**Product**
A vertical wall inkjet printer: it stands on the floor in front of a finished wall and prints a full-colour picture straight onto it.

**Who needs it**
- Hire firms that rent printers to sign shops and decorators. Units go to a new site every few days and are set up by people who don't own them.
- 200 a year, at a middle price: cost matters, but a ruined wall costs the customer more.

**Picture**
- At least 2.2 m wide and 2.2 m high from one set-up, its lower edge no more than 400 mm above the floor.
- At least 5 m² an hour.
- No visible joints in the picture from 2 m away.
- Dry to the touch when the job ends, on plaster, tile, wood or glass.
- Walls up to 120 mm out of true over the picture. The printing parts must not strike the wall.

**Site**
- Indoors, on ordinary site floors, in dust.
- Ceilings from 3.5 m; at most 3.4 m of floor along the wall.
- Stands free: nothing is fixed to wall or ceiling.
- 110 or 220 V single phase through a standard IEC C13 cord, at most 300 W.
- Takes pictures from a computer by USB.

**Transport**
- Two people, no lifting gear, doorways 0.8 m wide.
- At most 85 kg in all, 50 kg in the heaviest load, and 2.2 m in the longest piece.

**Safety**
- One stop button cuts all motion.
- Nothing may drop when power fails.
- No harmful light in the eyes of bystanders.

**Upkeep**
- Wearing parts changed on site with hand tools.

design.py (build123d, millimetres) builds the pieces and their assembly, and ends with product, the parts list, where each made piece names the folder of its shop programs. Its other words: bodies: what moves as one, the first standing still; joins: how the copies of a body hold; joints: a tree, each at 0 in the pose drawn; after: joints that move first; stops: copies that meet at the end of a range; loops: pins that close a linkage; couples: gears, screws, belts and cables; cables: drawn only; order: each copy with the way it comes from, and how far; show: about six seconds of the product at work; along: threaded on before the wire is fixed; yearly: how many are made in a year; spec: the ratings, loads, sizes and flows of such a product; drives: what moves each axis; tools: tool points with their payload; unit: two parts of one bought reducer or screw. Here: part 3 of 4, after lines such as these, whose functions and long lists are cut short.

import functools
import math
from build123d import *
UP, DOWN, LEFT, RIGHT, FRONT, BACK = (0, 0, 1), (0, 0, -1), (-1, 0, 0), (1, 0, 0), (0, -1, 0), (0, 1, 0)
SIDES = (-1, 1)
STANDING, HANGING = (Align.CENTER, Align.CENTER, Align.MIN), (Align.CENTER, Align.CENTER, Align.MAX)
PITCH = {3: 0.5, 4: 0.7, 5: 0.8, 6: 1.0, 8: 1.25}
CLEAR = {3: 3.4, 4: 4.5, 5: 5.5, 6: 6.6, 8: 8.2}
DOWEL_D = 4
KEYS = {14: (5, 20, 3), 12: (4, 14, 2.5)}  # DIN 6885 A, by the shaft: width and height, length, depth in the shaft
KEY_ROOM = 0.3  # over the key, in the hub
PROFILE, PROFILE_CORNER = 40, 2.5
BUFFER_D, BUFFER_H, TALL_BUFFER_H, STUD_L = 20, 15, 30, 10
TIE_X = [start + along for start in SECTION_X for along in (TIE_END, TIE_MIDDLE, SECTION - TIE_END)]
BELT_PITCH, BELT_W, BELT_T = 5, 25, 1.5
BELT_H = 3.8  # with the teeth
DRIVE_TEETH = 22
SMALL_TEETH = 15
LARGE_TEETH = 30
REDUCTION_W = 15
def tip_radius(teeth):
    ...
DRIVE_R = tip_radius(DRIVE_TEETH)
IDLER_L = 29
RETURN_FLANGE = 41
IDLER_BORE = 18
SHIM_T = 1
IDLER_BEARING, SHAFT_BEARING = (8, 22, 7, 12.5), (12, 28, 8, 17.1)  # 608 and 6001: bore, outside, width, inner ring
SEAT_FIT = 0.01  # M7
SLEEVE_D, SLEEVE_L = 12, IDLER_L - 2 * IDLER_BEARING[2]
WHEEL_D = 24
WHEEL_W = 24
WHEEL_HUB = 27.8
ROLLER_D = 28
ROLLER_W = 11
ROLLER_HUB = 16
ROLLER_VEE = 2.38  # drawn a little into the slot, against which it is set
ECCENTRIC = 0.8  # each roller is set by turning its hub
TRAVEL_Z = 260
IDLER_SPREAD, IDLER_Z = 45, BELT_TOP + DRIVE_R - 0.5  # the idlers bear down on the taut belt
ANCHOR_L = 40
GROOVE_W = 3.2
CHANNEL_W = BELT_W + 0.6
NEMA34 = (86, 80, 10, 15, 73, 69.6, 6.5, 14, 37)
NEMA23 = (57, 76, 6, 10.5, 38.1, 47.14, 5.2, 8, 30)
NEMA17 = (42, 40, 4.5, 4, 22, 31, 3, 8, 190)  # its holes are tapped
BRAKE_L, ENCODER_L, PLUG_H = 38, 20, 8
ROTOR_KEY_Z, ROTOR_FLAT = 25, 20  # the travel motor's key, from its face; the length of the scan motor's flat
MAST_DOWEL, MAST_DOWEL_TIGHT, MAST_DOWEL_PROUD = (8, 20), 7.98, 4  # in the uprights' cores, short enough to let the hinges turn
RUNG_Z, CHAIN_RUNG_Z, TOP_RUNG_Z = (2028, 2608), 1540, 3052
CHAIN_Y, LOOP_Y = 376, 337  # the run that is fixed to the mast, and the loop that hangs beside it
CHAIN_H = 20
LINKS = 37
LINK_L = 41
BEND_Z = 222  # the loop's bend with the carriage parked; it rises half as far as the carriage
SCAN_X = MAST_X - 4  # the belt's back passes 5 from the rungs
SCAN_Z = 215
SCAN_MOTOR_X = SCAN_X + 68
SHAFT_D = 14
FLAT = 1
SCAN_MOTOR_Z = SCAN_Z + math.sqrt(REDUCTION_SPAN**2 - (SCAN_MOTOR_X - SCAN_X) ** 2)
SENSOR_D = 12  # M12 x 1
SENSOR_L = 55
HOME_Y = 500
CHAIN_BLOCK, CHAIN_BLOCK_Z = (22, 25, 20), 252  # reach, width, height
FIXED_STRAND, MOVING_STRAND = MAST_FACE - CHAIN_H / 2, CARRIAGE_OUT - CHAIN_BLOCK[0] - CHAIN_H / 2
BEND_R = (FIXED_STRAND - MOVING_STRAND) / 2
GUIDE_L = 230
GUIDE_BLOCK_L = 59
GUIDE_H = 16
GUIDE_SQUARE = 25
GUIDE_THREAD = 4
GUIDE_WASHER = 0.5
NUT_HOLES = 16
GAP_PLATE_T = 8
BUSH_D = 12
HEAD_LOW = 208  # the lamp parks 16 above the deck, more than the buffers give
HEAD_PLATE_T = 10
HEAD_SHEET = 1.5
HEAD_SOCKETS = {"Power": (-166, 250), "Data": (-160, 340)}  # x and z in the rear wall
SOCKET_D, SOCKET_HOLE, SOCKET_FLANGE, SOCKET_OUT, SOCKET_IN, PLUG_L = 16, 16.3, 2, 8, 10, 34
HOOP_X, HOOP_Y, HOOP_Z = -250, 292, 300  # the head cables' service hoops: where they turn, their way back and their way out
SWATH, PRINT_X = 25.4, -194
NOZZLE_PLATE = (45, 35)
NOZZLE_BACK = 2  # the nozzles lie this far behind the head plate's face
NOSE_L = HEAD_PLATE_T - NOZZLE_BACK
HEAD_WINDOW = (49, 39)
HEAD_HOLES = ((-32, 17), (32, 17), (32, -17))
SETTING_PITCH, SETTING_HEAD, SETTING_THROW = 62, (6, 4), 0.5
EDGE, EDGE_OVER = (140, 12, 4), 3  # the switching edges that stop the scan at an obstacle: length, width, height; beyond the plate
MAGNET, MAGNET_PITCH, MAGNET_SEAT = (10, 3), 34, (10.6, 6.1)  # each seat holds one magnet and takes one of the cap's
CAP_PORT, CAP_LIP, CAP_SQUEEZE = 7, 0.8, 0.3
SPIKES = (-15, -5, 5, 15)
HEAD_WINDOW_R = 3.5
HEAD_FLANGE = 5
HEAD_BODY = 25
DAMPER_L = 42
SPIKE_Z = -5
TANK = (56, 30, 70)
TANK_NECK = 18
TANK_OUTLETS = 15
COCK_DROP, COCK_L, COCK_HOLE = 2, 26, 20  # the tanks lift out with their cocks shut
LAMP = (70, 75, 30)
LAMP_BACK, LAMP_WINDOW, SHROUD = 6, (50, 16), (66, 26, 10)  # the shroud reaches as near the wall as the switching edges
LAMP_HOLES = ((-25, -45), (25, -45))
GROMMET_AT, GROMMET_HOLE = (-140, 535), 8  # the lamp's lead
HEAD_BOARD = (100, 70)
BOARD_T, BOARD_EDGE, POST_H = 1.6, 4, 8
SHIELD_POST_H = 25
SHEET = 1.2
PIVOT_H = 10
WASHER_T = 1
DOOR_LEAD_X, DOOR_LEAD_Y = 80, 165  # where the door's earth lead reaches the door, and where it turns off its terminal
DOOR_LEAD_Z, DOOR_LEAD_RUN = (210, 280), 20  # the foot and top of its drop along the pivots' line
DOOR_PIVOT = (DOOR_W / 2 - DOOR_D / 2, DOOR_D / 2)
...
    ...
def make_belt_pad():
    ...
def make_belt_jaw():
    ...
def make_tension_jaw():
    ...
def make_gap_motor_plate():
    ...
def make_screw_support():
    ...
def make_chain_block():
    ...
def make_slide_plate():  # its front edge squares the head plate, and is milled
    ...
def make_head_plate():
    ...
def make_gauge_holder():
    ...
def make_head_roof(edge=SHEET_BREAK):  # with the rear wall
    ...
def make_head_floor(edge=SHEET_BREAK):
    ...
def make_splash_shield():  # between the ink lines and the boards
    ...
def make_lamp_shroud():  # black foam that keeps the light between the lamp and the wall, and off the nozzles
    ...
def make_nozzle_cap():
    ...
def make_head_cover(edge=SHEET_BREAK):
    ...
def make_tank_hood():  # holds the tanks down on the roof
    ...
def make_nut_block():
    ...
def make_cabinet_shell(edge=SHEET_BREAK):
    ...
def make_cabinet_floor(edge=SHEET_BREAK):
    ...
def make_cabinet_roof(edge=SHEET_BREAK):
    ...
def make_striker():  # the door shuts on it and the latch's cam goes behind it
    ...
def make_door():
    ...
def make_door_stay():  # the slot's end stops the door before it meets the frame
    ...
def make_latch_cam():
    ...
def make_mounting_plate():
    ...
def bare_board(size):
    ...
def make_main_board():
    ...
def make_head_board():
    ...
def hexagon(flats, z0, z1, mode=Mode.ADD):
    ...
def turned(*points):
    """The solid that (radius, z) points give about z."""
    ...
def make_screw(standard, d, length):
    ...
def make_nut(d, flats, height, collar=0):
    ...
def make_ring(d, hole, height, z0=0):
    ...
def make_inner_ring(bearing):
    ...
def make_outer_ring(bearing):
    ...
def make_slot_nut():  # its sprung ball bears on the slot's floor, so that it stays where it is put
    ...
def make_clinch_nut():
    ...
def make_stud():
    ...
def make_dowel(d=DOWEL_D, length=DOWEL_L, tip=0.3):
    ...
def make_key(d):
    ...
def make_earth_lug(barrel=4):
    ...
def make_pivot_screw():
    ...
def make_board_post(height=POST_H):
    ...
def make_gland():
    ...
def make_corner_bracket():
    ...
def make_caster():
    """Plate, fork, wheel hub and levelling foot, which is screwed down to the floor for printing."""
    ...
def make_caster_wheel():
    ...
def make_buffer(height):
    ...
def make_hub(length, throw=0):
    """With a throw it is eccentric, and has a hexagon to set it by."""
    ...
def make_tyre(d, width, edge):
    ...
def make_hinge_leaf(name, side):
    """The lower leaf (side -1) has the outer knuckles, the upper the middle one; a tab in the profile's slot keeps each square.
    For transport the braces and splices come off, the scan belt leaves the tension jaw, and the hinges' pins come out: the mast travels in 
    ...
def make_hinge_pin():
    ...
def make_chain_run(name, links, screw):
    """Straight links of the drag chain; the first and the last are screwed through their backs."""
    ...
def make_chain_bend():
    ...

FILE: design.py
# ---------------------------------------------------------------- bought pieces: drives


def toothed(teeth, width, flange):
    r = tip_radius(teeth)
    with BuildSketch() as wheel:
        Circle(r)
        with PolarLocations(r - 0.6, teeth):
            Circle(1.55, mode=Mode.SUBTRACT)
    extrude(wheel.sketch, amount=width / 2 + 0.5, both=True)
    for s in SIDES:
        rod(flange, *sorted((s * (width / 2 + 0.5), s * (width / 2 + 2))))


def bore_top(hole):
    """Where a pulley's set screw leaves its thread: over the key, or at the flat of a D bore."""
    return key_top(hole) + KEY_ROOM if hole in KEYS else hole / 2 - FLAT + 0.02


def make_pulley(teeth, width, hole, thread):
    r, end = tip_radius(teeth), width / 2 + 2
    with BuildPart() as pulley:
        toothed(teeth, width, 2 * r + 4)
        bore(hole + 0.02, -end, end)
        if hole in KEYS:
            block(-KEYS[hole][0] / 2 - 0.01, KEYS[hole][0] / 2 + 0.01, 0, bore_top(hole), -end, end, Mode.SUBTRACT)
        else:
            block(-hole / 2, hole / 2, bore_top(hole), hole / 2 + 1, -end, end)
        with Locations(facing((0, 0, 0), BACK)):
            bore(thread, 0, r + 1)
    return pulley.part


def make_return_pulley():
    with BuildPart() as pulley:
        toothed(DRIVE_TEETH, BELT_W, RETURN_FLANGE)
        bore(IDLER_BORE, -IDLER_L / 2, IDLER_L / 2)
        for s in SIDES:
            bore(IDLER_BEARING[1] - SEAT_FIT, *sorted((s * SLEEVE_L / 2, s * IDLER_L / 2)))
    return pulley.part


def polar(centre, r, degrees):
    return (centre[0] + r * math.cos(math.radians(degrees)), centre[1] + r * math.sin(math.radians(degrees)))


def endless_belt(far, r0, r1, width):
    """Round a wheel at the origin and one at far."""
    way, spread = math.degrees(math.atan2(far[1], far[0])), math.degrees(math.acos((r0 - r1) / math.hypot(*far)))
    with BuildPart() as belt:
        for more, mode in ((BELT_T, Mode.ADD), (0, Mode.SUBTRACT)):
            with BuildSketch(Plane.XZ):
                with BuildLine():
                    near = CenterArc((0, 0), r0 + more, way + spread, 360 - 2 * spread)
                    away = CenterArc(far, r1 + more, way - spread, 2 * spread)
                    Line(near @ 1, away @ 0)
                    Line(away @ 1, near @ 0)
                make_face()
            extrude(amount=width / 2, both=True, mode=mode)
    return belt.part


def make_scan_belt():  # an open belt whose two ends lie in the jaws; drawn closed
    return endless_belt((0, TOP_RUNG_Z - SCAN_Z), DRIVE_R, DRIVE_R, BELT_W)


def make_reduction_belt():
    return endless_belt((SCAN_MOTOR_X - SCAN_X, SCAN_MOTOR_Z - SCAN_Z), tip_radius(LARGE_TEETH), tip_radius(SMALL_TEETH), REDUCTION_W)


TRAVEL_BELT_L = TIE_X[-1] - TIE_X[0] + PROFILE + 2 * ANCHOR_L


def make_travel_belt():  # one belt with its loop; the straight run is drawn on under the loop
    with BuildPart() as belt:
        Box(TRAVEL_BELT_L, BELT_W, BELT_T, align=HANGING)
        Box(TRAVEL_BELT_L - 2 * (ANCHOR_L + 1), BELT_W, BELT_H, align=HANGING)  # the free run, to the tips of its teeth
        with Locations(*(Pos(s * (TRAVEL_BELT_L - ANCHOR_L) / 2 + x, 0, -BELT_T - 0.5) * Rot(90, 0, 0) for s in SIDES for x in tooth_places(ANCHOR_L))):
            Cylinder(GROOVE_W / 2 - 0.03, CHANNEL_W - GROOVE_W)  # the teeth that lie in the anchors
    return belt.part


def make_travel_belt_loop():
    rise, idler, clear = TRAVEL_Z - IDLER_Z, (IDLER_SPREAD / 2, 0), 26
    tangent = math.degrees(math.atan2(rise, -idler[0]) + math.acos((2 * DRIVE_R + BELT_T) / math.hypot(idler[0], rise)))
    with BuildPart() as loop:
        with BuildSketch(Plane.XZ):
            with BuildLine():
                ends = []
                for under, over in ((DRIVE_R, DRIVE_R + BELT_T), (DRIVE_R + BELT_T, DRIVE_R)):
                    low = CenterArc(idler, under, tangent, 270 - clear - tangent)
                    high = CenterArc((0, rise), over, tangent - 180, 270 - tangent)
                    Line(low @ 0, high @ 0)
                    ends.append((low @ 1, high @ 1))
                for a, b in zip(*ends):
                    Line(a, b)
            make_face()
            mirror(about=Plane.YZ)
        extrude(amount=BELT_W / 2, both=True)
    return loop.part


def make_motor(motor):
    """The case of a stepper, with its socket on the +y side."""
    frame, length, flange, notch, pilot, side, hole, shaft, _ = motor
    with BuildPart() as case:
        with BuildSketch() as face:
            Rectangle(frame, frame)
            chamfer(face.vertices(), notch / 3)
        extrude(amount=-flange)
        with BuildSketch(Plane.XY.offset(-flange)):
            Rectangle(frame, frame)
            with Locations(*square(frame)):
                Rectangle(2 * notch, 2 * notch, mode=Mode.SUBTRACT)
        extrude(amount=flange - length)
        rod(pilot, 0, 1.6)
        block(-9, 9, 0, frame / 2 + PLUG_H, 4 - length, 22 - length)
        bore(0.55 * frame + 0.4, 11.95 - length, -flange - 1.95)
        bore(shaft + 0.06, 3 - length, 1.6)
        with Locations(*square(side)):
            bore(hole, -flange, 0)
    return case.part


def make_rotor(motor, flat=0, key=0):
    frame, length, flange, _, _, _, _, shaft, reach = motor
    with BuildPart() as rotor:
        rod(shaft, 4 - length, reach)
        rod(0.55 * frame, 12 - length, -flange - 2)
        if flat:
            block(-shaft, shaft, shaft / 2 - FLAT, shaft, reach - flat, reach, Mode.SUBTRACT)
        if key:
            keyway(shaft, key)
    return rotor.part


def make_motor_end(length):
    """A brake or an encoder on the back of a motor."""
    with BuildPart() as end:
        with BuildSketch():
            RectangleRounded(NEMA23[0], NEMA23[0], 10)
        extrude(amount=-length)
        block(-7, 7, 0, NEMA23[0] / 2 + PLUG_H, -length / 2 - 6, -length / 2 + 6)
    return end.part


def make_lead_nut():
    with BuildPart() as nut:
        rod(22, 0, 3.5)
        rod(10.2, -11.5, 0)
        bore(NEMA17[7] + 0.08, -11.5, 3.5)
        with PolarLocations(NUT_HOLES / 2, 4):
            bore(3.5, 0, 3.5)
    return nut.part


def make_guide_rail():
    with BuildPart() as rail:
        Box(GUIDE_L, 15, 10, align=STANDING)
        with Locations(*((0, s * 7.5, 7) for s in SIDES)):
            Box(GUIDE_L, 2.4, 2.4, mode=Mode.SUBTRACT)
        with Locations(*((along, 0) for along in GUIDE_SEATS)):
            bore(3.5, 0, 10)
            bore(6, 5.5, 10)
    return rail.part


def make_guide_block():
    with BuildPart() as runner:
        block(-GUIDE_BLOCK_L / 2, GUIDE_BLOCK_L / 2, -15.7, 15.7, 4, GUIDE_H - 0.4)
        block(-21.5, 21.5, -16, 16, 4, GUIDE_H)
        block(-GUIDE_BLOCK_L, GUIDE_BLOCK_L, -7.55, 7.55, 0, 10.05, Mode.SUBTRACT)
        with Locations(*((0, s * 7.5, 7) for s in SIDES)):
            Box(GUIDE_BLOCK_L, 2.3, 2.3)
        with Locations(*square(GUIDE_SQUARE)):
            bore(3, GUIDE_H - GUIDE_THREAD, GUIDE_H)
    return runner.part


def make_barrel_sensor(eye):
    """An M12 x 1 barrel with its working face at z = 0."""
    with BuildPart() as sensor:
        rod(SENSOR_D, -SENSOR_L, 0)
        bore(eye, -0.6, 0)
    return sensor.part


# ---------------------------------------------------------------- bought pieces: head


def make_printhead():
    with BuildPart() as head:
        with BuildSketch():
            RectangleRounded(74, 46, 4)
        extrude(amount=HEAD_FLANGE)
        with BuildSketch():
            RectangleRounded(NOZZLE_PLATE[0] + 2.6, NOZZLE_PLATE[1] + 2.6, HEAD_WINDOW_R)
        extrude(amount=0.5 - NOSE_L)
        block(-25, 25, -20, 22, HEAD_FLANGE, HEAD_BODY)
        block(-16, 16, 14, 19, HEAD_BODY, HEAD_BODY + 5)
        with Locations(*((u, SPIKE_Z) for u in SPIKES)):
            rod(3, HEAD_BODY, HEAD_BODY + 8)
            bore(1.5, 10, HEAD_BODY + 8)
        with Locations(*HEAD_HOLES):
            bore(3, 0, HEAD_FLANGE)
        with BuildSketch():
            with Locations((-SETTING_PITCH / 2, SETTING_THROW)):
                Circle(SETTING_HEAD[0] / 2 + 0.01)
            with Locations((SETTING_PITCH / 2, 0)):
                SlotCenterToCenter(4 * SETTING_THROW, SETTING_HEAD[0] + 0.02)
        extrude(amount=SETTING_HEAD[1], mode=Mode.SUBTRACT)
    return head.part


def make_setting_pin():
    with BuildPart() as pin:
        rod(DOWEL_D, -HEAD_PLATE_T, 0)
        chamfer(pin.edges().sort_by(Axis.Z)[0], 0.3)
        with Locations((SETTING_THROW, 0)):
            rod(SETTING_HEAD[0], 0, SETTING_HEAD[1])
        hexagon(2, -HEAD_PLATE_T, 3 - HEAD_PLATE_T, Mode.SUBTRACT)
    return pin.part


def make_switching_edge():
    length, width, height = EDGE
    with BuildPart() as edge:
        Box(length, width, height, align=STANDING)
        fillet(edge.edges().filter_by(Axis.X).group_by(Axis.Z)[-1], height - 1)
    return edge.part


def make_cap_top():  # its floor enters the head's window, and its lip is squeezed on the nozzle plate
    with BuildPart() as top:
        with BuildSketch():
            RectangleRounded(HEAD_WINDOW[0] - 1, HEAD_WINDOW[1] - 1, HEAD_WINDOW_R)
        extrude(amount=-1)
        with BuildSketch():
            RectangleRounded(NOZZLE_PLATE[0] - 2, NOZZLE_PLATE[1] - 2, 3)
            offset(amount=-CAP_LIP, mode=Mode.SUBTRACT)
        extrude(amount=-NOZZLE_BACK - CAP_SQUEEZE)
        rod(CAP_PORT, 0, 10)
        bore(4.2, 2, 10)  # Luer, ISO 80369-7
        bore(1.5, -1, 2)
    return top.part


def make_nozzle_plate():
    with BuildPart() as plate:
        with BuildSketch(Plane.XY.offset(0.5 - NOSE_L)):
            RectangleRounded(*NOZZLE_PLATE, 2.5)
        extrude(amount=-0.5)
    return plate.part


def make_damper():
    with BuildPart() as damper:
        rod(7, 0, 12)
        rod(3, 0, DAMPER_L)
        with Locations(facing((0, 0, 22), RIGHT)):
            rod(28, -4, 4)
            bore(22, -2.5, 2.5)
        bore(2.96, 0, 8)
        bore(1.5, 0, DAMPER_L)
    return damper.part


OUTLET_L = 9


def make_tank():
    wide, long, high = TANK
    with BuildPart() as tank:
        with BuildSketch():
            RectangleRounded(wide, long, 4)
        extrude(amount=high)
        rod(TANK_NECK, high, high + 11)
        block(-wide / 2 - 0.5, 0, -3, 3, 4, high - 4)  # the sight strip
        with Locations(*((s * TANK_OUTLETS, 0) for s in SIDES)):
            rod(3, -OUTLET_L, 0)
            bore(1.5, -OUTLET_L, 2)
        with BuildSketch(Plane.XY.offset(1.2)):
            RectangleRounded(wide - 2.4, long - 2.4, 2.8)
        extrude(amount=high - 2.4, mode=Mode.SUBTRACT)
        bore(TANK_NECK - 4, high - 2, high + 11)
    return tank.part


def make_ink_cock():  # drawn open and as one piece
    with BuildPart() as cock:
        rod(7, 6 - COCK_L, 0)
        rod(3, -COCK_L, 0)
        with Locations(facing((0, 0, -13), LEFT)):
            rod(9, -5, 6)
        block(-9, -6, -1, 1, -21, -5)
        bore(2.96, COCK_DROP - OUTLET_L, 0)
        bore(1.5, -COCK_L, 0)
    return cock.part


def make_tank_cap():
    with BuildPart() as cap:
        rod(26, 0, 11)
        with PolarLocations(13.4, 18):
            bore(2, 0, 11)
        bore(TANK_NECK, 0, 9)
        bore(1, 9, 11)
    return cap.part


def make_lamp():
    wide, long, high = LAMP
    with BuildPart() as lamp:
        block(-wide / 2, wide / 2, -long, 0, -high, 0)
        with Locations(*((k * 6, -long / 2 - 8, -high) for k in range(-5, 6))):
            Box(3, long - 16, 16, align=STANDING, mode=Mode.SUBTRACT)
        add(make_lamp_window(), mode=Mode.SUBTRACT)
        with Locations(*(facing((s * wide / 4, -long, -high / 2), BACK) for s in SIDES)):  # its two fans
            bore(24, 0, 3)
        with Locations(*LAMP_HOLES):
            bore(3, -7, 0)
    return lamp.part


def make_lamp_window():
    with BuildPart() as window:
        with Locations((0, -1, -LAMP[2] / 2)):
            Box(LAMP_WINDOW[0], 2, LAMP_WINDOW[1])
    return window.part


def make_grommet():
    with BuildPart() as grommet:
        rod(GROMMET_HOLE, 0, HEAD_SHEET)
        for z in (-1.5, HEAD_SHEET):
            rod(GROMMET_HOLE + 2, z, z + 1.5)
        bore(4.2, -1.5, HEAD_SHEET + 1.5)
    return grommet.part


def make_head_socket():
    with BuildPart() as socket:
        rod(SOCKET_D, -SOCKET_IN, SOCKET_OUT)
        rod(19, 0, SOCKET_FLANGE)
        bore(12.6, SOCKET_FLANGE, SOCKET_OUT)
    return socket.part


def make_head_plug():
    with BuildPart() as plug:
        turned((0, SOCKET_FLANGE + 1), (9.2, SOCKET_FLANGE + 1), (9.2, 12), (7.5, 12), (7.5, PLUG_L - 8), (5.5, PLUG_L), (0, PLUG_L))
        bore(SOCKET_D, 0, SOCKET_OUT)
        rod(12.4, SOCKET_FLANGE + 0.5, SOCKET_OUT)
    return plug.part


def make_firing_board():
    with BuildPart() as board:
        add(bare_board(HEAD_BOARD))
        block(-10, 10, -10, 10, BOARD_T, 4)
        for u in range(-5, 6):
            block(u * 4 - 0.7, u * 4 + 0.7, 14, 32, BOARD_T + 2, 14)
        block(-20.7, 20.7, 14, 32, BOARD_T, BOARD_T + 2)
        for u, v, along, high in ((-38, 0, 6, 34), (-27, 0, 6, 34), (25, -27, 20, 7), (38, 0, 8, 18)):
            block(u - along / 2, u + along / 2, v - high / 2, v + high / 2, BOARD_T, 7)
    return board.part


# ---------------------------------------------------------------- bought pieces: cabinet


def make_latch():
    with BuildPart() as latch:
        with BuildSketch():
            SlotOverall(LATCH_H, LATCH_W, rotation=90)
        extrude(amount=LATCH_T)
        fillet(latch.edges().group_by(Axis.Z)[-1], 2)
        with BuildSketch():
            SlotOverall(LATCH_CUT[1] - 0.4, LATCH_CUT[0] - 0.4, rotation=90)
        extrude(amount=2 - CAM_Y)
        with BuildSketch(Plane.XY.offset(LATCH_T)):  # the seam round the folding grip
            with Locations((0, 14)):
                SlotOverall(44, 18, rotation=90)
                SlotOverall(42.4, 16.4, rotation=90, mode=Mode.SUBTRACT)
        extrude(amount=-1, mode=Mode.SUBTRACT)
        with Locations((0, -KEY_DROP)):
            bore(12.1, -CAM_Y, LATCH_T)
            bore(15.1, -6.05, -2.95)
        holes("Latch", "Latch screw", 3, -SHEET - 4.8, 0)
    return latch.part


def make_latch_barrel():
    with BuildPart() as barrel:
        rod(12, -CAM_Y, LATCH_T)
        rod(15, -6, -3)
        with BuildSketch(Plane.XY.offset(-CAM_Y)):
            RectangleRounded(SPINDLE, SPINDLE, 0.6)
        extrude(amount=0.2 - CAM_T)
        block(-0.8, 0.8, -4, 4, 0, LATCH_T, Mode.SUBTRACT)
        bore(5, -CAM_Y - CAM_T, 8 - CAM_Y)
    return barrel.part


def make_fan():
    with BuildPart() as fan:
        with BuildSketch():
            RectangleRounded(FAN, FAN, 6)
            Circle(FAN_BORE / 2, mode=Mode.SUBTRACT)
            with Locations(*square(FAN_HOLES)):
                Circle(CLEAR[4] / 2, mode=Mode.SUBTRACT)
        extrude(amount=FAN_T)
        with BuildSketch(Plane.XY.offset(FAN_T)):
            Circle(21)
            Rectangle(FAN - 1, 4)
            Rectangle(4, FAN - 1)
        extrude(amount=-3)
        rod(8, 6, FAN_T)
        rod(12, 6, 9)
    return fan.part


def make_fan_rotor():
    with BuildPart() as rotor:
        with PolarLocations(37, 7):
            Box(36, 26, 1.5, rotation=(35, 0, 0))
        rod(42, -9.5, 9.5)
        bore(8.1, -6, 10)
        bore(12.1, -5.55, -2.45)
    with BuildPart() as placed:
        with Locations((0, 0, 11.5)):
            add(rotor.part)
    return placed.part


def make_fan_guard():
    wire, reach = GUARD_WIRE, FAN_HOLES / math.sqrt(2)
    with BuildPart() as guard:
        with BuildSketch():
            Rectangle(2 * reach, wire, rotation=45)
            Rectangle(2 * reach, wire, rotation=-45)
            with Locations(*square(FAN_HOLES)):
                Circle(4.2)
                Circle(CLEAR[4] / 2, mode=Mode.SUBTRACT)
        extrude(amount=wire)
        with Locations((0, 0, 1.3 * wire)):
            for r in GUARD_RINGS:
                Torus(r, wire / 2)
    return guard.part


def make_button(cap, reach):
    with BuildPart() as button:
        turned((0, -13), (11, -13), (11, 0), (14, 0), (14, 8), (9, 10), (9, reach - 10), (cap / 2, reach - 10), (cap / 2, reach - 3), (cap / 2 - 4, reach), (0, reach))
    return button.part


CONTACT_L = 42


def make_contact_block():
    with BuildPart() as contacts:
        with BuildSketch():
            RectangleRounded(30, 30, 3)
        extrude(amount=CONTACT_L)
        bore(22, 0, 14)
    return contacts.part


def make_usb_socket():
    with BuildPart() as socket:
        turned((0, -26), (11, -26), (11, 0), (13.5, 0), (13.5, 2), (12, 3), (0, 3))
        block(-4, 4, -4.3, 4.3, -9, 3, Mode.SUBTRACT)
    return socket.part


ENTRY_SEATS = [(k - (len(ENTRY_CABLES) - 1) / 2) * ENTRY_PITCH for k in range(len(ENTRY_CABLES))]


def make_cable_entry():
    with BuildPart() as entry:
        with BuildSketch() as outline:
            Rectangle(ENTRY_HOLES + 12, ENTRY_HALF, align=(Align.CENTER, Align.MIN))
            fillet(outline.vertices().group_by(Axis.Y)[-1], 4)
            for u, d in zip(ENTRY_SEATS, ENTRY_CABLES):
                with Locations((u, 0)):
                    Circle(d / 2 + 0.2, mode=Mode.SUBTRACT)
            with Locations(*((s * ENTRY_HOLES / 2, ENTRY_HALF / 2) for s in SIDES)):
                Circle(2, mode=Mode.SUBTRACT)
        extrude(amount=ENTRY_T)
    return entry.part


def make_mains_inlet():
    t = INLET_FLANGE[2]
    with BuildPart() as inlet:
        for (high, wide, deep), side in ((INLET_FLANGE, 1), (INLET_BODY, -1)):
            with BuildSketch():
                RectangleRounded(high, wide, 3)
            extrude(amount=side * deep)
        block(-3, 14, -12.25, 12.25, t - 16, t, Mode.SUBTRACT)  # IEC 60320 C14
        block(-14, -5, -12.25, 12.25, t - 1, t, Mode.SUBTRACT)  # the fuse's drawer
        passed("Mains inlet", "Inlet screw")
    return inlet.part


def make_supply(name):
    _, _, wide, high, deep = UNITS[name]
    with BuildPart() as supply:
        block(-wide / 2, wide / 2, 16 - high / 2, high / 2, 0, deep)
        block(-wide / 2, wide / 2, -high / 2, 16 - high / 2, 0, 8)
        block(6 - wide / 2, wide / 2 - 6, 2 - high / 2, 14 - high / 2, 8, deep - 8)
        with Locations((0, 10, deep)):
            with GridLocations(9, high / 2 - 20, int(wide / 9) - 1, 2):
                Box(4, high / 2 - 28, 2, align=HANGING, mode=Mode.SUBTRACT)
        Box(wide, high + 2 * EAR, EAR_T, align=STANDING)
        passed(name, "Unit screw")
    return supply.part


def make_eared_unit(name, fins):
    _, _, wide, high, deep = UNITS[name]
    with BuildPart() as unit:
        Box(wide, high, deep, align=STANDING)
        Box(wide, high + 2 * EAR, EAR_T, align=STANDING)
        for k in range(fins):
            block(-wide / 2, -wide / 6, -high / 2, high / 2, 8 + 7 * k, 12 + 7 * k, Mode.SUBTRACT)
        passed(name, "Unit screw")
    return unit.part


def make_din_rail():
    with BuildPart() as rail:
        with BuildSketch(Plane.YZ):
            Polygon((0, 0), (13.5, 0), (13.5, 6.5), (17.5, 6.5), (17.5, 7.5), (12.5, 7.5), (12.5, 1), (0, 1), align=None)
            mirror(about=Plane.YZ)
        extrude(amount=DIN_L / 2, both=True)
        passed("DIN rail", "DIN rail screw")
    return rail.part


def din_seat(wide):  # EN 60715
    block(-wide, wide, -14, 14, 0, 7.5, Mode.SUBTRACT)
    block(-wide, wide, -17.5, 17.5, 6.5, 7.5, Mode.SUBTRACT)


def make_end_clip():
    with BuildPart() as clip:
        block(-END_CLIP / 2, END_CLIP / 2, -25, 25, 4, 34)
        din_seat(END_CLIP)
    return clip.part


def make_clipped_unit(name, poles):
    _, _, wide, high, deep = UNITS[name]
    with BuildPart() as unit:
        block(-wide / 2, wide / 2, -high / 2, high / 2, 4, deep - 14)
        block(-wide / 2, wide / 2, 18 - high / 2, high / 2 - 18, 4, deep)
        din_seat(wide)
        with Locations(*(((k + 0.5) * wide / poles - wide / 2, s * (high / 2 - 9)) for k in range(poles) for s in SIDES)):
            bore(5, deep - 15, deep)
    return unit.part

# ---------------------------------------------------------------- cables

# Mains, 110 or 220 V, 3 A: fused inlet that locks its plug, filter, breaker, terminal block. Earth goes from there to the rail, the supplies, the studs on cabinet and door,
#     and through the gland to the deck.
# 48 V 4.2 A, motor supply: its mains comes through the contactor. Through the regen clamp to the travel driver (4.2 A a phase) and the scan driver (4 A a phase).
# 24 V 6.5 A, lamp supply: main board, fan, scan brake and the contactor's coil; through the contactor also gap driver (1.5 A a phase), head board and UV lamp (3.4 A).
# 42 V 1.2 A, head supply: the firing board, by the head's power cable.
# The start button pulls the contactor in, and its third pole holds it. The stop button, normally closed, opens the coil's line: motors and lamp drop,
#     one auxiliary contact opens the brake's line, and the other tells the main board.
# Scan brake, closed by its springs: it is held open through the main board's output, that auxiliary contact and the scan driver's brake relay, in series.
#     The relay is in only while the driver holds the motor, so a trip or a lost 48 V closes the brake without the main board.
# Main board: step and direction to the three drivers, ready lines back from the travel and scan drivers, switched outputs for brake and fan,
#     inputs for the four switches and the contactor, and two pairs to the head: RS-485 for commands and readings, RS-422 for the line clock alone.
# Each RS-485 and RS-422 pair passes a TVS array at its plug, on the main board and where it reaches the head board.
# Each encoder goes to its driver. The scan driver passes the count on to the main board, which makes the line clock from it.
# The hub takes the computer's USB to the main board and, with the print data, to the firing board.
# In the drag chain: gap switch, gap motor, USB, and the head's power cable with 24 V, 42 V, ground and the two pairs.
# Head board: reads both wall gauges and both switching edges, switches the pointer, and lights the lamp only while the carriage runs and the gauges find a wall within 15 mm.
#     It passes 42 V and the line clock to the firing board, which reaches each head by two flat cables.
# Each cable is drawn as one strand, with all its cores


def through(body, point, way):
    return [body, [round(v, 2) for v in point], [round(v, 4) for v in way]]


def route(body, d, *corners):
    """Points along straight runs between the corners, joined by bends of three diameters' radius."""
    corners = [Vector(corner) for corner in corners]
    ways = [(b - a).normalized() for a, b in zip(corners, corners[1:])]
    points = [(corners[0], ways[0])]
    for corner, a, b in zip(corners[1:], ways, ways[1:]):
        reach = 3.2 * d * math.tan(math.radians(a.get_angle(b)) / 2)
        points += [(corner - a * reach, a), (corner + b * reach, b)]
    return [through(body, point, way) for point, way in (*points, (corners[-1], ways[-1]))]


def cable(d, *runs, finish="black rubber"):
    """Each run is a list of points, or a body's name and the corners on it."""
    return {"d": d, "finish": finish, "through": [point for run in runs for point in (run if isinstance(run, list) else route(run[0], d, *run[1:]))]}

def spot(name, u, v, w, copy=0):
    """A point on a piece."""
    return tuple((AT[name][copy] * Pos(u, v, w)).position)


def terminal(name, u, end=-1):
    """A terminal on the front of a unit, u from its middle; end: -1 the lower row, 1 the upper."""
    _, _, _, high, deep = UNITS[name]
    rise = deep - 8 if name in SUPPLIES else deep - 14 if name in CLIPPED else deep
    return spot(name, u, end * (high / 2 - 9), rise)


def driver(name, u, v):
    return spot(name, u, v, UNITS[name][4])


def main_plug(name, u=0):
    return spot("Main board", MAIN_PLUGS[name][0] + u, MAIN_PLUGS[name][1], BOARD_T)


def head_plug(name):
    return spot("Head board", *HEAD_PLUGS[name], BOARD_T)


def aside(point, x):
    return (x, point[1], point[2])


def raised(point, y):
    return (point[0], y, point[2])


def over(point, z):
    return (point[0], point[1], z)


def jumper(d, a, b, y, finish):
    """From terminal to terminal in the cabinet, by way of the level y."""
    return cable(d, ("tower", a, raised(a, y), raised(b, y), b), finish=finish)


def entry(k, y, z=ENTRY_Z):
    """In line with hole k of the cable entry."""
    return (ENTRY_X + ENTRY_SEATS[0] + k * ENTRY_PITCH, y, z)


def outgoing(k, start, y, *corners):
    """The tower's run of the cable that leaves by hole k."""
    return ("tower", start, raised(start, y), entry(k, y), *corners)


def deck_cable(k, start, y, *corners, finish="black rubber"):
    return cable(ENTRY_CABLES[k], outgoing(k, start, y, *corners), finish=finish)


MAINS, POWER, SIGNAL, EARTH = "brown plastic", "red plastic", "grey plastic", "#7fae2c plastic"
CHAIN_TOP, LANES = CHAIN_RUNG_Z + LINK_L / 2, (-8, -3, 2.5, 9.5)
INLET, GLAND = spot("Mains inlet", 0, 0, -INLET_BODY[2]), spot("Mains gland", 0, 0, 0)
STOP, START = (spot("Contact block", 0, 0, CONTACT_L, k) for k in (0, 1))
LUGS = [spot("Earth lug", 0, 14, 2, k) for k in (0, 1)] + [spot("Deck lug", 0, 14, 4)]
SWITCH_ENDS = [spot("Travel switch", 0, 0, -SENSOR_L, k) for k in (0, 1)]
SCAN_PLUGS = [spot(name, 0, NEMA23[0] / 2 + PLUG_H, w) for name, w in (("Scan encoder", -ENCODER_L / 2), ("Scan brake", -BRAKE_L / 2), ("Scan motor", 13 - NEMA23[1]))]
TRAVEL_PLUG, GAP_PLUG = spot("Travel motor", 0, NEMA34[0] / 2 + PLUG_H, 13 - NEMA34[1]), spot("Gap motor", 0, NEMA17[0] / 2 + PLUG_H, 13 - NEMA17[1])
HOME_END, GAP_END, FAN_LEAD = spot("Scan switch", 0, 0, -SENSOR_L), spot("Gap switch", 0, 0, -SENSOR_L), spot("Fan", 0, 0, FAN_T)
TRAVEL_ENCODER_PLUG = spot("Travel encoder", 0, NEMA23[0] / 2 + PLUG_H, -ENCODER_L / 2)
LAMP_END, DATA_PLUG = (PRINT_X + LAMP[0] / 2, GROMMET_AT[1], HEAD_LOW - 18), spot("Firing board", 38, 0, 7)
POWER_IN, DATA_IN = (spot(f"{name} socket", 0, 0, -SOCKET_IN) for name in HEAD_SOCKETS)


def hanging(y, top, end):
    """Down the hanging strand, round the bend and up to the carriage."""
    return [through("tower", (FIXED_STRAND, y, top), DOWN), through("chain bend", (FIXED_STRAND, y, BEND_Z), DOWN), through("chain bend", (FIXED_STRAND - BEND_R, y, BEND_Z - BEND_R), LEFT),
            through("chain bend", (MOVING_STRAND, y, BEND_Z), UP), through("carriage", (MOVING_STRAND, y, end), UP)]


def lane_end(k, z):
    return (MOVING_STRAND, LOOP_Y - LANES[k], z)


def trailing(k, start, y, *onward):
    """Out of the cabinet, up the chain's fixed run, over into its loop."""
    up, down = CHAIN_Y + LANES[k], LOOP_Y - LANES[k]
    rising = outgoing(k, start, y, entry(k, up), (FIXED_STRAND, up, ENTRY_Z), (FIXED_STRAND, up, CHAIN_TOP))
    crest = [through("tower", (FIXED_STRAND, (up + down) / 2, CHAIN_TOP + (up - down) / 2), FRONT)]
    return cable(ENTRY_CABLES[k], rising, crest, hanging(down, CHAIN_TOP, CHAIN_BLOCK_Z + LINK_L / 2), *onward)


def service_hoop(k, name):
    """From the chain's end out to the left and back to the head's plug: 320 mm of cable that hangs free, of which the end of the gap stroke takes up 210."""
    start, plug = lane_end(k, CHAIN_BLOCK_Z + LINK_L / 2), spot(f"{name} plug", 0, 0, PLUG_L)
    out = route("carriage", ENTRY_CABLES[k], start, over(start, HOOP_Z), (HOOP_X, start[1], HOOP_Z))
    return out[1:] + route("head", ENTRY_CABLES[k], (HOOP_X, HOOP_Y, plug[2]), raised(plug, HOOP_Y), plug)


def door_earth_lead(start, lug):
    """A slack loop that runs down the line of the door's pivots, so that the door's swing twists the lead and never pulls it"""
    low, top = ((*DOOR_PIVOT, z) for z in DOOR_LEAD_Z)
    over_lug = (lug[0] - 10, lug[1], lug[2] + 12)
    return cable(3, ("tower", start, raised(start, DOOR_LEAD_Y), aside(top, DOOR_LEAD_X), top, over(top, top[2] - DOOR_LEAD_RUN)),
                 ("door", over(low, low[2] + DOOR_LEAD_RUN), low, over(over_lug, low[2]), over_lug, lug), finish=EARTH)


def to_head_board(d, end, plug, x, y, z):
    """From the back of a piece on the head plate, round the shield's front edge at y and z, and along behind it at x."""
    target = head_plug(plug)
    return cable(d, ("head", end, raised(end, y + 8), (x, y, z), aside(target, x), target))


def ink_tube(tank, head):  # black tube 4 x 2.5
    outlet = spot("Ink cock", 0, 0, -COCK_L, 2 * tank + 1 - head)
    barb = spot("Damper", 0, 0, DAMPER_L, 4 * head + 3 - tank)
    return cable(4, ("head", outlet, over(outlet, barb[2]), raised(barb, barb[1] - 10), barb))


def flat_cable(head, side):
    socket, plug = spot("Printhead", side * 8, 16.5, HEAD_BODY + 5, head), spot("Firing board", (-38, -27)[head], side * 9, 7)
    x, y, z = -157 + 1.5 * side, 514 - 2 * side, socket[2]
    return cable(1, ("head", socket, raised(socket, y), (x, y, z), (x, 496 - 2 * side, z), aside(plug, x), plug), finish="white plastic")


CABLES = [
    cable(7, ("tower", INLET, aside(INLET, -120), raised(terminal("Mains filter", 0), 110), terminal("Mains filter", 0))),
    cable(7, ("tower", LUGS[2], raised(LUGS[2], 150), (LUGS[2][0], 95, 136), (-235, 68, 136), (-318, 62, 190), aside(GLAND, -262), aside(GLAND, -120),
              (-14, 165, 290), raised(terminal("Terminal block", -2), 165), terminal("Terminal block", -2))),  # the deck's earth lead, 10 mm2 in a black sleeve
    jumper(5, terminal("Mains filter", 0, 1), terminal("Breaker", 0, 1), 115, MAINS),
    jumper(3, terminal("Mains filter", -14, 1), terminal("Terminal block", -15, 1), 140, EARTH),
    jumper(5, terminal("Breaker", 0), terminal("Terminal block", -34), 120, MAINS),
    jumper(4, terminal("Terminal block", -22), terminal("Contactor", -15), 128, MAINS),
    jumper(4, terminal("Contactor", -15, 1), terminal("Motor supply", -38), 128, MAINS),
    jumper(4, terminal("Terminal block", -34, 1), terminal("Lamp supply", -30), 165, MAINS),
    jumper(4, terminal("Terminal block", -22, 1), terminal("Head supply", -24), 172, MAINS),
    jumper(5, terminal("Motor supply", 25), terminal("Regen clamp", -24), 136, POWER),
    jumper(5, terminal("Regen clamp", -24, 1), terminal("Travel driver", 0), 104, POWER),
    jumper(5, terminal("Regen clamp", -10, 1), terminal("Scan driver", 0), 124, POWER),
    jumper(4, terminal("Lamp supply", 8), terminal("Contactor", 0, 1), 122, POWER),
    jumper(4, terminal("Contactor", 0), terminal("Terminal block", 9), 134, POWER),
    jumper(4, terminal("Terminal block", 9, 1), terminal("Gap driver", 2), 150, POWER),
    jumper(4, terminal("Lamp supply", 30), main_plug("supply"), 178, POWER),
    jumper(4, terminal("Head supply", 20), terminal("Terminal block", 22, 1), 160, POWER),
    jumper(3, main_plug("link", 4), terminal("Terminal block", 34, 1), 143, SIGNAL),
    jumper(4, main_plug("travel"), terminal("Travel driver", 8, 1), 108, SIGNAL),
    jumper(4, main_plug("scan"), terminal("Scan driver", 6, 1), 128, SIGNAL),
    jumper(4, main_plug("position"), driver("Scan driver", 6, 26), 120, SIGNAL),
    jumper(4, main_plug("gap"), terminal("Gap driver", 2, 1), 150, SIGNAL),
    jumper(3, main_plug("stop"), terminal("Contactor", 15, 1), 98, SIGNAL),
    jumper(4, main_plug("brake"), driver("Contactor", -8, 10), 90, POWER),
    jumper(4, driver("Contactor", -8, -10), driver("Scan driver", -8, -4), 72, POWER),
    cable(4, ("tower", STOP, aside(STOP, -95), (20, 90, 560), raised(terminal("Lamp supply", 19), 90), terminal("Lamp supply", 19)), finish=POWER),
    cable(3, ("tower", over(STOP, STOP[2] - 8), (-128, BUTTON_Y, STOP[2] - 8), (-128, BUTTON_Y, START[2] + 8), over(START, START[2] + 8)), finish=POWER),
    cable(4, ("tower", START, aside(START, -108), raised(terminal("Contactor", 15), 80), terminal("Contactor", 15)), finish=POWER),
    cable(4, ("tower", spot("USB socket", 0, 0, -26), (-120, *USB_AT), raised(terminal("USB hub", -18, 1), USB_AT[0]), terminal("USB hub", -18, 1)), finish=SIGNAL),
    jumper(4, terminal("USB hub", 0, 1), main_plug("usb"), 172, SIGNAL),
    cable(3, ("tower", FAN_LEAD, aside(FAN_LEAD, 135), raised(main_plug("fan"), 140), main_plug("fan"))),
    cable(3, ("tower", terminal("Terminal block", -15), raised(terminal("Terminal block", -15), 160), (-30, 160, 300), (LUGS[0][0], 165, 285), (LUGS[0][0], LUGS[0][1], 280), LUGS[0]), finish=EARTH),
    door_earth_lead(terminal("Terminal block", -9), LUGS[1]),
    trailing(0, main_plug("link", -3), 112, ("carriage", lane_end(0, 300), lane_end(0, 360), (GAP_END[0], 345, 360), (GAP_END[0], 300, 370), raised(GAP_END, 300), GAP_END)),
    trailing(1, driver("Gap driver", 2, -10), 118, ("carriage", lane_end(1, 300), lane_end(1, 320), over(GAP_PLUG, 355), GAP_PLUG)),
    trailing(2, terminal("USB hub", 18), 100, service_hoop(2, "Data")),
    trailing(3, terminal("Terminal block", 22), 130, service_hoop(3, "Power")),
    cable(4, ("head", DATA_IN, raised(DATA_IN, 385), aside(DATA_PLUG, -157), DATA_PLUG), finish=SIGNAL),
    cable(6, ("head", POWER_IN, raised(POWER_IN, 376), (-157, 398, POWER_IN[2]), (-157, 480, POWER_IN[2] + 12), aside(head_plug("feed"), -157), head_plug("feed"))),
    deck_cable(4, main_plug("travel low"), 152, entry(4, 264), (4, 264, 174), (-40, 256, 170), (-125, 256, 170), (SWITCH_ENDS[0][0], 290, 206), over(SWITCH_ENDS[0], 206), SWITCH_ENDS[0]),
    deck_cable(5, driver("Travel driver", 8, 10), 42, entry(5, 272), entry(5, 272, 325), entry(5, 400, 325), over(TRAVEL_ENCODER_PLUG, 325), TRAVEL_ENCODER_PLUG),
    deck_cable(6, main_plug("scan home"), 146, entry(6, 275), entry(6, 275, HOME_END[2]), entry(6, HOME_Y, HOME_END[2]), HOME_END),
    deck_cable(7, driver("Scan driver", 6, 10), 88, entry(7, 276), entry(7, 276, 356), over(SCAN_PLUGS[0], 356), SCAN_PLUGS[0]),
    deck_cable(8, driver("Scan driver", 6, -4), 54, entry(8, 278), entry(8, 278, 366), over(SCAN_PLUGS[1], 366), SCAN_PLUGS[1]),
    deck_cable(9, driver("Scan driver", 6, -18), 76, entry(9, 280), entry(8.5, 280, 376), over(SCAN_PLUGS[2], 376), SCAN_PLUGS[2]),
    deck_cable(10, driver("Travel driver", 8, -30), 64, entry(10, 280), entry(9.3, 280, 345), over(TRAVEL_PLUG, 345), TRAVEL_PLUG),
    deck_cable(11, main_plug("travel high"), 164, entry(11, 264), (176, 262, ENTRY_Z - 15), over(SWITCH_ENDS[1], ENTRY_Z - 18), SWITCH_ENDS[1]),
    cable(CHAIN_H, hanging(LOOP_Y, CHAIN_RUNG_Z - LINK_L / 2, CHAIN_BLOCK_Z - LINK_L / 2), finish="black plastic"),  # the drag chain's two moving strands, drawn without their links
    cable(4, ("head", head_plug("firing"), aside(head_plug("firing"), -156), aside(spot("Firing board", 25, -27, 7), -156), spot("Firing board", 25, -27, 7)), finish=SIGNAL),
    cable(4, ("head", LAMP_END, (*GROMMET_AT, LAMP_END[2]), (*GROMMET_AT, 226), (-145, 500, 228), (-149, 470, 232), aside(head_plug("lamp"), -149), head_plug("lamp")), finish=POWER),
    to_head_board(3, spot("Wall gauge", 0, 0, -SENSOR_L, 0), "lower gauge", -147, 505, 240),
    to_head_board(3, spot("Wall gauge", 0, 0, -SENSOR_L, 1), "upper gauge", -151, 508, 348),
    to_head_board(3, spot("Pointer", 0, 0, -SENSOR_L), "pointer", -151, 512, 356),
    to_head_board(3, EDGE_LEADS[0], "lower edge", -156, 510, 226),
    to_head_board(3, EDGE_LEADS[1], "upper edge", -150, 490, 374),
    *(flat_cable(head, side) for head in (0, 1) for side in SIDES),
    *(ink_tube(tank, head) for tank in range(4) for head in (0, 1)),
]


def copies(name, piece=None):
    """A copy at each of that name's places; without a piece, of the screw of that name."""
    shape = piece or make_screw(*SCREWS[name])
    return [place * shape for place in AT[name]]


if __name__ == "__main__":
    assembly = Compound(children=[
        *copies("Rail", make_rail()),  # Rail
        *copies("Tie", make_tie()),  # Tie
        *copies("Tie bracket", make_corner_bracket()),  # Tie bracket
        *copies("Tie nut", make_slot_nut()),  # Tie nut

        *copies("Rail nut", make_slot_nut()),  # Rail nut
        *copies("Tie screw"),  # Tie screw
        *copies("Rail splice", make_splice()),  # Rail splice
        *copies("Rail splice nut", make_slot_nut()),  # Rail splice nut
        *copies("Rail splice screw"),  # Rail splice screw
        *copies("Caster", make_caster()),  # Caster
        *copies("Caster wheel", make_caster_wheel()),  # Caster wheel
        *copies("Caster nut", make_slot_nut()),  # Caster nut
        *copies("Caster screw"),  # Caster screw
        *copies("Track stop", make_track_stop()),  # Track stop
        *copies("Track buffer", make_buffer(BUFFER_H)),  # Track buffer
        *copies("Track stop nut", make_slot_nut()),  # Track stop nut
        *copies("Track stop screw"),  # Track stop screw
        *copies("Belt anchor", make_belt_anchor()),  # Belt anchor
        *copies("Anchor nut", make_slot_nut()),  # Anchor nut
        *copies("Anchor screw"),  # Anchor screw
        *copies("Anchor clamp", make_anchor_clamp()),  # Anchor clamp
        *copies("Clamp screw"),  # Clamp screw
        *copies("Travel belt", make_travel_belt()),  # Travel belt
        *copies("Deck", make_deck()),  # Deck
        *copies("Wheel block", make_wheel_block()),  # Wheel block
        *copies("Block screw"),  # Block screw
        *copies("Wheel hub", make_hub(WHEEL_HUB)),  # Wheel hub
        *copies("Wheel", make_tyre(WHEEL_D, WHEEL_W, 1)),  # Wheel
        *copies("Wheel axle"),  # Wheel axle
        *copies("Base roller hub", make_hub(ROLLER_HUB, ECCENTRIC)),  # Base roller hub
        *copies("Base roller", make_tyre(ROLLER_D, ROLLER_W, ROLLER_VEE)),  # Base roller
        *copies("Base roller screw"),  # Base roller screw
        *copies("Travel cheek", make_travel_cheek()),  # Travel cheek
        *copies("Tapped travel cheek", make_tapped_travel_cheek()),  # Tapped travel cheek
        *copies("Cheek screw"),  # Cheek screw
        *copies("Idler", make_idler()),  # Idler
        *copies("Return pulley", make_return_pulley()),  # Return pulley
        *copies("Idler outer ring", make_outer_ring(IDLER_BEARING)),  # Idler outer ring
        *copies("Idler inner ring", make_inner_ring(IDLER_BEARING)),  # Idler inner ring
        *copies("Idler sleeve", make_idler_sleeve()),  # Idler sleeve
        *copies("Idler shim", make_ring(12, 8.1, SHIM_T)),  # Idler shim
        *copies("Idler axle"),  # Idler axle
        *copies("Motor bracket", make_motor_bracket()),  # Motor bracket
        *copies("Motor bracket screw"),  # Motor bracket screw
        *copies("Travel motor", make_motor(NEMA34)),  # Travel motor
        *copies("Travel rotor", make_rotor(NEMA34, key=ROTOR_KEY_Z)),  # Travel rotor
        *copies("Travel encoder", make_motor_end(ENCODER_L)),  # Travel encoder
        *copies("Jack bolt"),  # Jack bolt
        *copies("Jack nut", make_nut(6, 10, 5.2)),  # Jack nut
        *copies("Travel motor screw"),  # Travel motor screw
        *copies("Travel motor nut", make_nut(6, 10, 5.2, 1.8)),  # Travel motor nut
        *copies("Pulley hood", make_pulley_hood()),  # Pulley hood
        *copies("Pulley hood screw"),  # Pulley hood screw
        *copies("Deck lug", make_earth_lug(8)),  # Deck lug
        *copies("Deck earth screw"),  # Deck earth screw
        *copies("Drive pulley", make_pulley(DRIVE_TEETH, BELT_W, SHAFT_D, 5)),  # Drive pulley
        *copies("Travel belt loop", make_travel_belt_loop()),  # Travel belt loop
        *copies("Travel switch", make_barrel_sensor(10)),  # Travel switch
        *copies("Travel switch nut", make_nut(12, 18, 6)),  # Travel switch nut
        *copies("Scan shaft", make_scan_shaft()),  # Scan shaft
        *copies("Shaft outer ring", make_outer_ring(SHAFT_BEARING)),  # Shaft outer ring
        *copies("Shaft inner ring", make_inner_ring(SHAFT_BEARING)),  # Shaft inner ring
        *copies("Bearing plate", make_bearing_plate()),  # Bearing plate
        *copies("Scan motor plate", make_scan_motor_plate()),  # Scan motor plate
        *copies("Drive plate screw"),  # Drive plate screw
        *copies("Drive dowel", make_dowel()),  # Drive dowel
        *copies("Nip guard", make_nip_guard()),  # Nip guard
        *copies("Nip guard screw"),  # Nip guard screw
        *copies("Scan motor", make_motor(NEMA23)),  # Scan motor
        *copies("Scan rotor", make_rotor(NEMA23, flat=ROTOR_FLAT)),  # Scan rotor
        *copies("Scan brake", make_motor_end(BRAKE_L)),  # Scan brake
        *copies("Scan encoder", make_motor_end(ENCODER_L)),  # Scan encoder
        *copies("Scan motor screw"),  # Scan motor screw
        *copies("Scan motor nut", make_nut(5, 8, 4.7, 1.5)),  # Scan motor nut
        *copies("Small pulley", make_pulley(SMALL_TEETH, REDUCTION_W, NEMA23[7], 4)),  # Small pulley
        *copies("Large pulley", make_pulley(LARGE_TEETH, REDUCTION_W, SHAFT_BEARING[0], 5)),  # Large pulley
        *copies("Reduction belt", make_reduction_belt()),  # Reduction belt
        *copies("Scan belt", make_scan_belt()),  # Scan belt
        *copies("Drive key", make_key(SHAFT_D)),  # Drive key
        *copies("Large pulley key", make_key(SHAFT_BEARING[0])),  # Large pulley key
        *copies("Pulley screw"),  # Pulley screw
        *copies("Small pulley screw"),  # Small pulley screw
        *copies("Belt guard", make_belt_guard()),  # Belt guard
        *copies("Guard screw"),  # Guard screw
        *copies("Lower upright", make_lower_upright()),  # Lower upright
        *copies("Upper upright", make_upper_upright()),  # Upper upright
        *copies("Mast dowel", make_dowel(*MAST_DOWEL, 0.8)),  # Mast dowel
        *copies("Upright screw"),  # Upright screw
        *copies("Mast bracket", make_corner_bracket()),  # Mast bracket
        *copies("Mast bracket nut", make_slot_nut()),  # Mast bracket nut
        *copies("Mast bracket screw"),  # Mast bracket screw
        *copies("Mast splice", make_splice()),  # Mast splice
        *copies("Mast splice nut", make_slot_nut()),  # Mast splice nut
        *copies("Mast splice screw"),  # Mast splice screw
        *copies("Mast hinge", make_hinge_leaf("Mast hinge", -1)),  # Mast hinge
        *copies("Hinge leaf", make_hinge_leaf("Hinge leaf", 1)),  # Hinge leaf
        *copies("Hinge pin", make_hinge_pin()),  # Hinge pin
        *copies("Hinge nut", make_slot_nut()),  # Hinge nut
        *copies("Hinge screw"),  # Hinge screw
        *copies("Home rung", make_home_rung()),  # Home rung
        *copies("Chain rung", make_chain_rung()),  # Chain rung
        *copies("Rung", make_rung()),  # Rung
        *copies("Top rung", make_top_rung()),  # Top rung
        *copies("Rung nut", make_slot_nut()),  # Rung nut
        *copies("Rung screw"),  # Rung screw
        *copies("Top cheek", make_top_cheek()),  # Top cheek
        *copies("Tapped top cheek", make_tapped_top_cheek()),  # Tapped top cheek
        *copies("Top cheek screw"),  # Top cheek screw
        *copies("Angle plate", make_angle_plate()),  # Angle plate
        *copies("Angle plate nut", make_slot_nut()),  # Angle plate nut
        *copies("Angle plate screw"),  # Angle plate screw
        *copies("Brace", make_brace()),  # Brace
        *copies("Brace nut", make_slot_nut()),  # Brace nut
        *copies("Brace pivot screw"),  # Brace pivot screw
        *copies("Brace screw"),  # Brace screw
        *copies("Brace foot", make_brace_foot()),  # Brace foot
        *copies("Foot nut", make_slot_nut()),  # Foot nut
        *copies("Foot screw"),  # Foot screw
        *copies("Foot deck screw"),  # Foot deck screw
        *copies("Deck buffer", make_buffer(TALL_BUFFER_H)),  # Deck buffer
        *copies("Mast stop", make_mast_stop()),  # Mast stop
        *copies("Mast buffer", make_buffer(BUFFER_H)),  # Mast buffer
        *copies("Mast stop nut", make_slot_nut()),  # Mast stop nut
        *copies("Mast stop screw"),  # Mast stop screw
        *copies("Scan switch", make_barrel_sensor(10)),  # Scan switch
        *copies("Scan switch nut", make_nut(12, 18, 6)),  # Scan switch nut
        *copies("Cable chain", make_chain_run("Cable chain", LINKS, "Chain screw")),  # Cable chain
        *copies("Fixed chain end", make_chain_run("Fixed chain end", 1, "Chain screw")),  # Fixed chain end
        *copies("Chain screw"),  # Chain screw
        *copies("Cabinet shell", make_cabinet_shell()),  # Cabinet shell
        *copies("Cabinet floor", make_cabinet_floor()),  # Cabinet floor
        *copies("Cabinet roof", make_cabinet_roof()),  # Cabinet roof
        *copies("Striker", make_striker()),  # Striker
        *copies("Cabinet screw"),  # Cabinet screw
        *copies("Pivot standoff", make_ring(STANDOFF_D, 5, PIVOT_H)),  # Pivot standoff
        *copies("Pivot washer", make_ring(10, 5.3, WASHER_T)),  # Pivot washer
        *copies("Pivot screw", make_pivot_screw()),  # Pivot screw
        *copies("Stay standoff", make_ring(STANDOFF_D, 5, STAY_PIN_H)),  # Stay standoff
        *copies("Stay washer", make_ring(15, 5.3, THICK_WASHER_T)),  # Stay washer
        *copies("Stay pin", make_pivot_screw()),  # Stay pin
        *copies("Panel standoff", make_ring(STANDOFF_D, 5, 12)),  # Panel standoff
        *copies("Mounting plate", make_mounting_plate()),  # Mounting plate
        *copies("Panel screw"),  # Panel screw
        *copies("Motor supply", make_supply("Motor supply")),  # Motor supply
        *copies("Lamp supply", make_supply("Lamp supply")),  # Lamp supply
        *copies("Head supply", make_supply("Head supply")),  # Head supply
        *copies("Travel driver", make_eared_unit("Travel driver", 11)),  # Travel driver
        *copies("Scan driver", make_eared_unit("Scan driver", 8)),  # Scan driver
        *copies("Gap driver", make_eared_unit("Gap driver", 0)),  # Gap driver
        *copies("USB hub", make_eared_unit("USB hub", 0)),  # USB hub
        *copies("Mains filter", make_eared_unit("Mains filter", 0)),  # Mains filter
        *copies("Regen clamp", make_eared_unit("Regen clamp", 4)),  # Regen clamp
        *copies("Breaker", make_clipped_unit("Breaker", 2)),  # Breaker
        *copies("Contactor", make_clipped_unit("Contactor", 3)),  # Contactor
        *copies("Terminal block", make_clipped_unit("Terminal block", 12)),  # Terminal block
        *copies("Unit screw"),  # Unit screw
        *copies("DIN rail", make_din_rail()),  # DIN rail
        *copies("DIN rail screw"),  # DIN rail screw
        *copies("End clip", make_end_clip()),  # End clip
        *copies("Main board", make_main_board()),  # Main board
        *copies("Main board post", make_board_post()),  # Main board post
        *copies("Main board screw"),  # Main board screw
        *copies("Fan", make_fan()),  # Fan
        *copies("Fan rotor", make_fan_rotor()),  # Fan rotor
        *copies("Fan guard", make_fan_guard()),  # Fan guard
        *copies("Fan screw"),  # Fan screw
        *copies("Fan nut", make_nut(4, 7, 3.2, 1.8)),  # Fan nut
        *copies("Stop button", make_button(24, 32)),  # Stop button
        *copies("Start button", make_button(20, 30)),  # Start button
        *copies("Contact block", make_contact_block()),  # Contact block
        *copies("USB socket", make_usb_socket()),  # USB socket
        *copies("USB socket nut", make_nut(22, 26, 4)),  # USB socket nut
        *copies("Mains gland", make_gland()),  # Mains gland
        *copies("Mains gland nut", make_nut(16, 24, 8)),  # Mains gland nut
        *copies("Mains inlet", make_mains_inlet()),  # Mains inlet
        *copies("Inlet nut", make_clinch_nut()),  # Inlet nut
        *copies("Inlet screw"),  # Inlet screw
        *copies("Cable entry", make_cable_entry()),  # Cable entry
        *copies("Entry screw"),  # Entry screw
        *copies("Earth stud", make_stud()),  # Earth stud
        *copies("Earth lug", make_earth_lug()),  # Earth lug
        *copies("Earth nut", make_nut(5, 8, 4.7, 1.5)),  # Earth nut
        *copies("Nozzle cap", make_nozzle_cap()),  # Nozzle cap
        *copies("Cap top", make_cap_top()),  # Cap top
        *copies("Cap magnet", make_dowel(*MAGNET, 0.2)),  # Cap magnet
        *copies("Door", make_door()),  # Door
        *copies("Latch", make_latch()),  # Latch
        *copies("Latch screw"),  # Latch screw
        *copies("Latch barrel", make_latch_barrel()),  # Latch barrel
        *copies("Latch cam", make_latch_cam()),  # Latch cam
        *copies("Cam screw"),  # Cam screw
        *copies("Door standoff", make_ring(STANDOFF_D, 5, STAY_PIVOT_H)),  # Door standoff
        *copies("Door washer", make_ring(10, 5.3, WASHER_T)),  # Door washer
        *copies("Stay pivot", make_pivot_screw()),  # Stay pivot
        *copies("Door stay", make_door_stay()),  # Door stay
        *copies("Chain bend", make_chain_bend()),  # Chain bend
        *copies("Carriage plate", make_carriage_plate()),  # Carriage plate
        *copies("Carriage roller hub", make_hub(ROLLER_HUB, ECCENTRIC)),  # Carriage roller hub
        *copies("Carriage roller", make_tyre(ROLLER_D, ROLLER_W, ROLLER_VEE)),  # Carriage roller
        *copies("Roller spacer", make_roller_spacer()),  # Roller spacer
        *copies("Roller nut", make_nut(6, 10, 5.2, 1.8)),  # Roller nut
        *copies("Carriage roller screw"),  # Carriage roller screw
        *copies("Belt pad", make_belt_pad()),  # Belt pad
        *copies("Belt jaw", make_belt_jaw()),  # Belt jaw
        *copies("Tension jaw", make_tension_jaw()),  # Tension jaw
        *copies("Draw screw"),  # Draw screw
        *copies("Jaw washer", make_ring(10, 5.3, WASHER_T)),  # Jaw washer
        *copies("Jaw screw"),  # Jaw screw
        *copies("Guide rail", make_guide_rail()),  # Guide rail
        *copies("Guide rail screw"),  # Guide rail screw
        *copies("Gap motor plate", make_gap_motor_plate()),  # Gap motor plate
        *copies("Screw support", make_screw_support()),  # Screw support
        *copies("Gap plate screw"),  # Gap plate screw
        *copies("Gap motor", make_motor(NEMA17)),  # Gap motor
        *copies("Lead screw", make_rotor(NEMA17)),  # Lead screw
        *copies("Gap motor screw"),  # Gap motor screw
        *copies("Support bush", make_ring(BUSH_D + 0.03, NEMA17[7] + 0.06, GAP_PLATE_T)),  # Support bush
        *copies("Gap switch", make_barrel_sensor(10)),  # Gap switch
        *copies("Gap switch nut", make_nut(12, 18, 6)),  # Gap switch nut
        *copies("Chain block", make_chain_block()),  # Chain block
        *copies("Moving chain end", make_chain_run("Moving chain end", 1, "Chain block screw")),  # Moving chain end
        *copies("Chain block screw"),  # Chain block screw
        *copies("Guide block", make_guide_block()),  # Guide block
        *copies("Guide block washer", make_ring(7, 3.2, GUIDE_WASHER)),  # Guide block washer
        *copies("Guide block screw"),  # Guide block screw
        *copies("Slide plate", make_slide_plate()),  # Slide plate
        *copies("Head plate", make_head_plate()),  # Head plate
        *copies("Head plate screw"),  # Head plate screw
        *copies("Head dowel", make_dowel()),  # Head dowel
        *copies("Head roof", make_head_roof()),  # Head roof
        *copies("Head floor", make_head_floor()),  # Head floor
        *copies("Head cover", make_head_cover()),  # Head cover
        *copies("Case screw"),  # Case screw
        *copies("Cover screw"),  # Cover screw
        *copies("Cover nut", make_clinch_nut()),  # Cover nut
        *copies("Hood nut", make_clinch_nut()),  # Hood nut
        *copies("Cover flange screw"),  # Cover flange screw
        *copies("Hood screw"),  # Hood screw
        *copies("Nut block", make_nut_block()),  # Nut block
        *copies("Nut block screw"),  # Nut block screw
        *copies("Lead nut", make_lead_nut()),  # Lead nut
        *copies("Lead nut screw"),  # Lead nut screw
        *copies("Printhead", make_printhead()),  # Printhead
        *copies("Nozzle plate", make_nozzle_plate()),  # Nozzle plate
        *copies("Printhead screw"),  # Printhead screw
        *copies("Printhead washer", make_ring(7, 3.2, GUIDE_WASHER)),  # Printhead washer
        *copies("Setting pin", make_setting_pin()),  # Setting pin
        *copies("Switching edge", make_switching_edge()),  # Switching edge
        *copies("Plate magnet", make_dowel(*MAGNET, 0.2)),  # Plate magnet
        *copies("Damper", make_damper()),  # Damper
        *copies("Gauge holder", make_gauge_holder()),  # Gauge holder
        *copies("Gauge holder screw"),  # Gauge holder screw
        *copies("Wall gauge", make_barrel_sensor(9)),  # Wall gauge
        *copies("Pointer", make_barrel_sensor(4)),  # Pointer
        *copies("Gauge nut", make_nut(12, 18, 6)),  # Gauge nut
        *copies("Tank", make_tank()),  # Tank
        *copies("Tank cap", make_tank_cap()),  # Tank cap
        *copies("Ink cock", make_ink_cock()),  # Ink cock
        *copies("Tank hood", make_tank_hood()),  # Tank hood
        *copies("UV lamp", make_lamp()),  # UV lamp
        *copies("Lamp window", make_lamp_window()),  # Lamp window
        *copies("Lamp shroud", make_lamp_shroud()),  # Lamp shroud
        *copies("Lamp grommet", make_grommet()),  # Lamp grommet
        *copies("Lamp screw"),  # Lamp screw
        *copies("Head board", make_head_board()),  # Head board
        *copies("Firing board", make_firing_board()),  # Firing board
        *copies("Head board post", make_board_post()),  # Head board post
        *copies("Head board screw"),  # Head board screw
        *copies("Shield post", make_board_post(SHIELD_POST_H)),  # Shield post
        *copies("Splash shield", make_splash_shield()),  # Splash shield
        *copies("Shield screw"),  # Shield screw
        *copies("Power socket", make_head_socket()),  # Power socket
        *copies("Data socket", make_head_socket()),  # Data socket
        *copies("Head socket nut", make_nut(SOCKET_D, 19, 3)),  # Head socket nut
        *copies("Power plug", make_head_plug()),  # Power plug
        *copies("Data plug", make_head_plug()),  # Data plug
    ])

# ---------------------------------------------------------------- the product


def made(name, material, finish, folder=None):
    return {name: {"folder": folder or name.lower().replace(" ", "_"), "material": material, "finish": finish}}


def bought(names, what, material=None, finish=None, grams=None, threads=()):
    facts = {"bought": what, "material": material, "finish": finish, "grams": grams, "threads": list(threads)}
    return {name: {key: value for key, value in facts.items() if value} for name in names.split(", ")}


def thread(male, d, z0, z1, pitch=None, at=((0, 0),)):
    return [{"male": male, "d": d, "pitch": pitch or PITCH[d], "from": [u, v, z0], "to": [u, v, z1]} for u, v in at]


def grub_hole(d, hole, teeth):
    return [{"male": False, "d": d, "pitch": PITCH[d], "from": [0, tip_radius(teeth), 0], "to": [0, bore_top(hole), 0]}]


EXTRUDED, PLATE, FORMED, STEEL, SHEET_STEEL = "aluminium 6063-T6", "aluminium 6061-T6", "aluminium 5052-H32", "mild steel S235", "steel DC01"
FOAM = "foam"  # closed-cell silicone
ANODISED, WHITE, ZINC, BLACK, DARK = "aluminium", "#ecebe4 paint", "zinc steel", "black plastic", "blackened steel"
BARREL = thread(True, SENSOR_D, -SENSOR_L, 0, 1)
TRAVEL_MOTOR, SCAN_MOTOR = "closed-loop stepper motor NEMA 34, 4.5 N m, 4.2 A, with 2500-line encoder", "closed-loop stepper motor NEMA 23, 2.2 N m, 4 A, with 24 V brake of 2 N m and 1000-line encoder"
GAP_MOTOR, GUIDE, CASTER = "stepper motor NEMA 17, 0.4 N m, 1.5 A, with lead screw T8x4 and nut", "miniature linear guide MGN15H, 230 long", "levelling caster 50 mm"
RUNNING_WHEEL, V_ROLLER, TRAVEL_BELT = "running wheel 24 x 24 on ball bearings", "V roller 28 x 11 for slot 8, on ball bearings and an eccentric bush", "open timing belt HTD 5M-25, neoprene, 3.2 m"
PRINTHEAD, LAMP_UNIT, FLUSH_LOCK, AXIAL_FAN = "piezo printhead, 8 x 180 nozzles, 42 V, on its mounting flange", "UV LED lamp 395 nm, 24 V 80 W, with its own fans", "flush cabinet lock 88 x 28", "fan 120 x 25, 24 V 3 W"
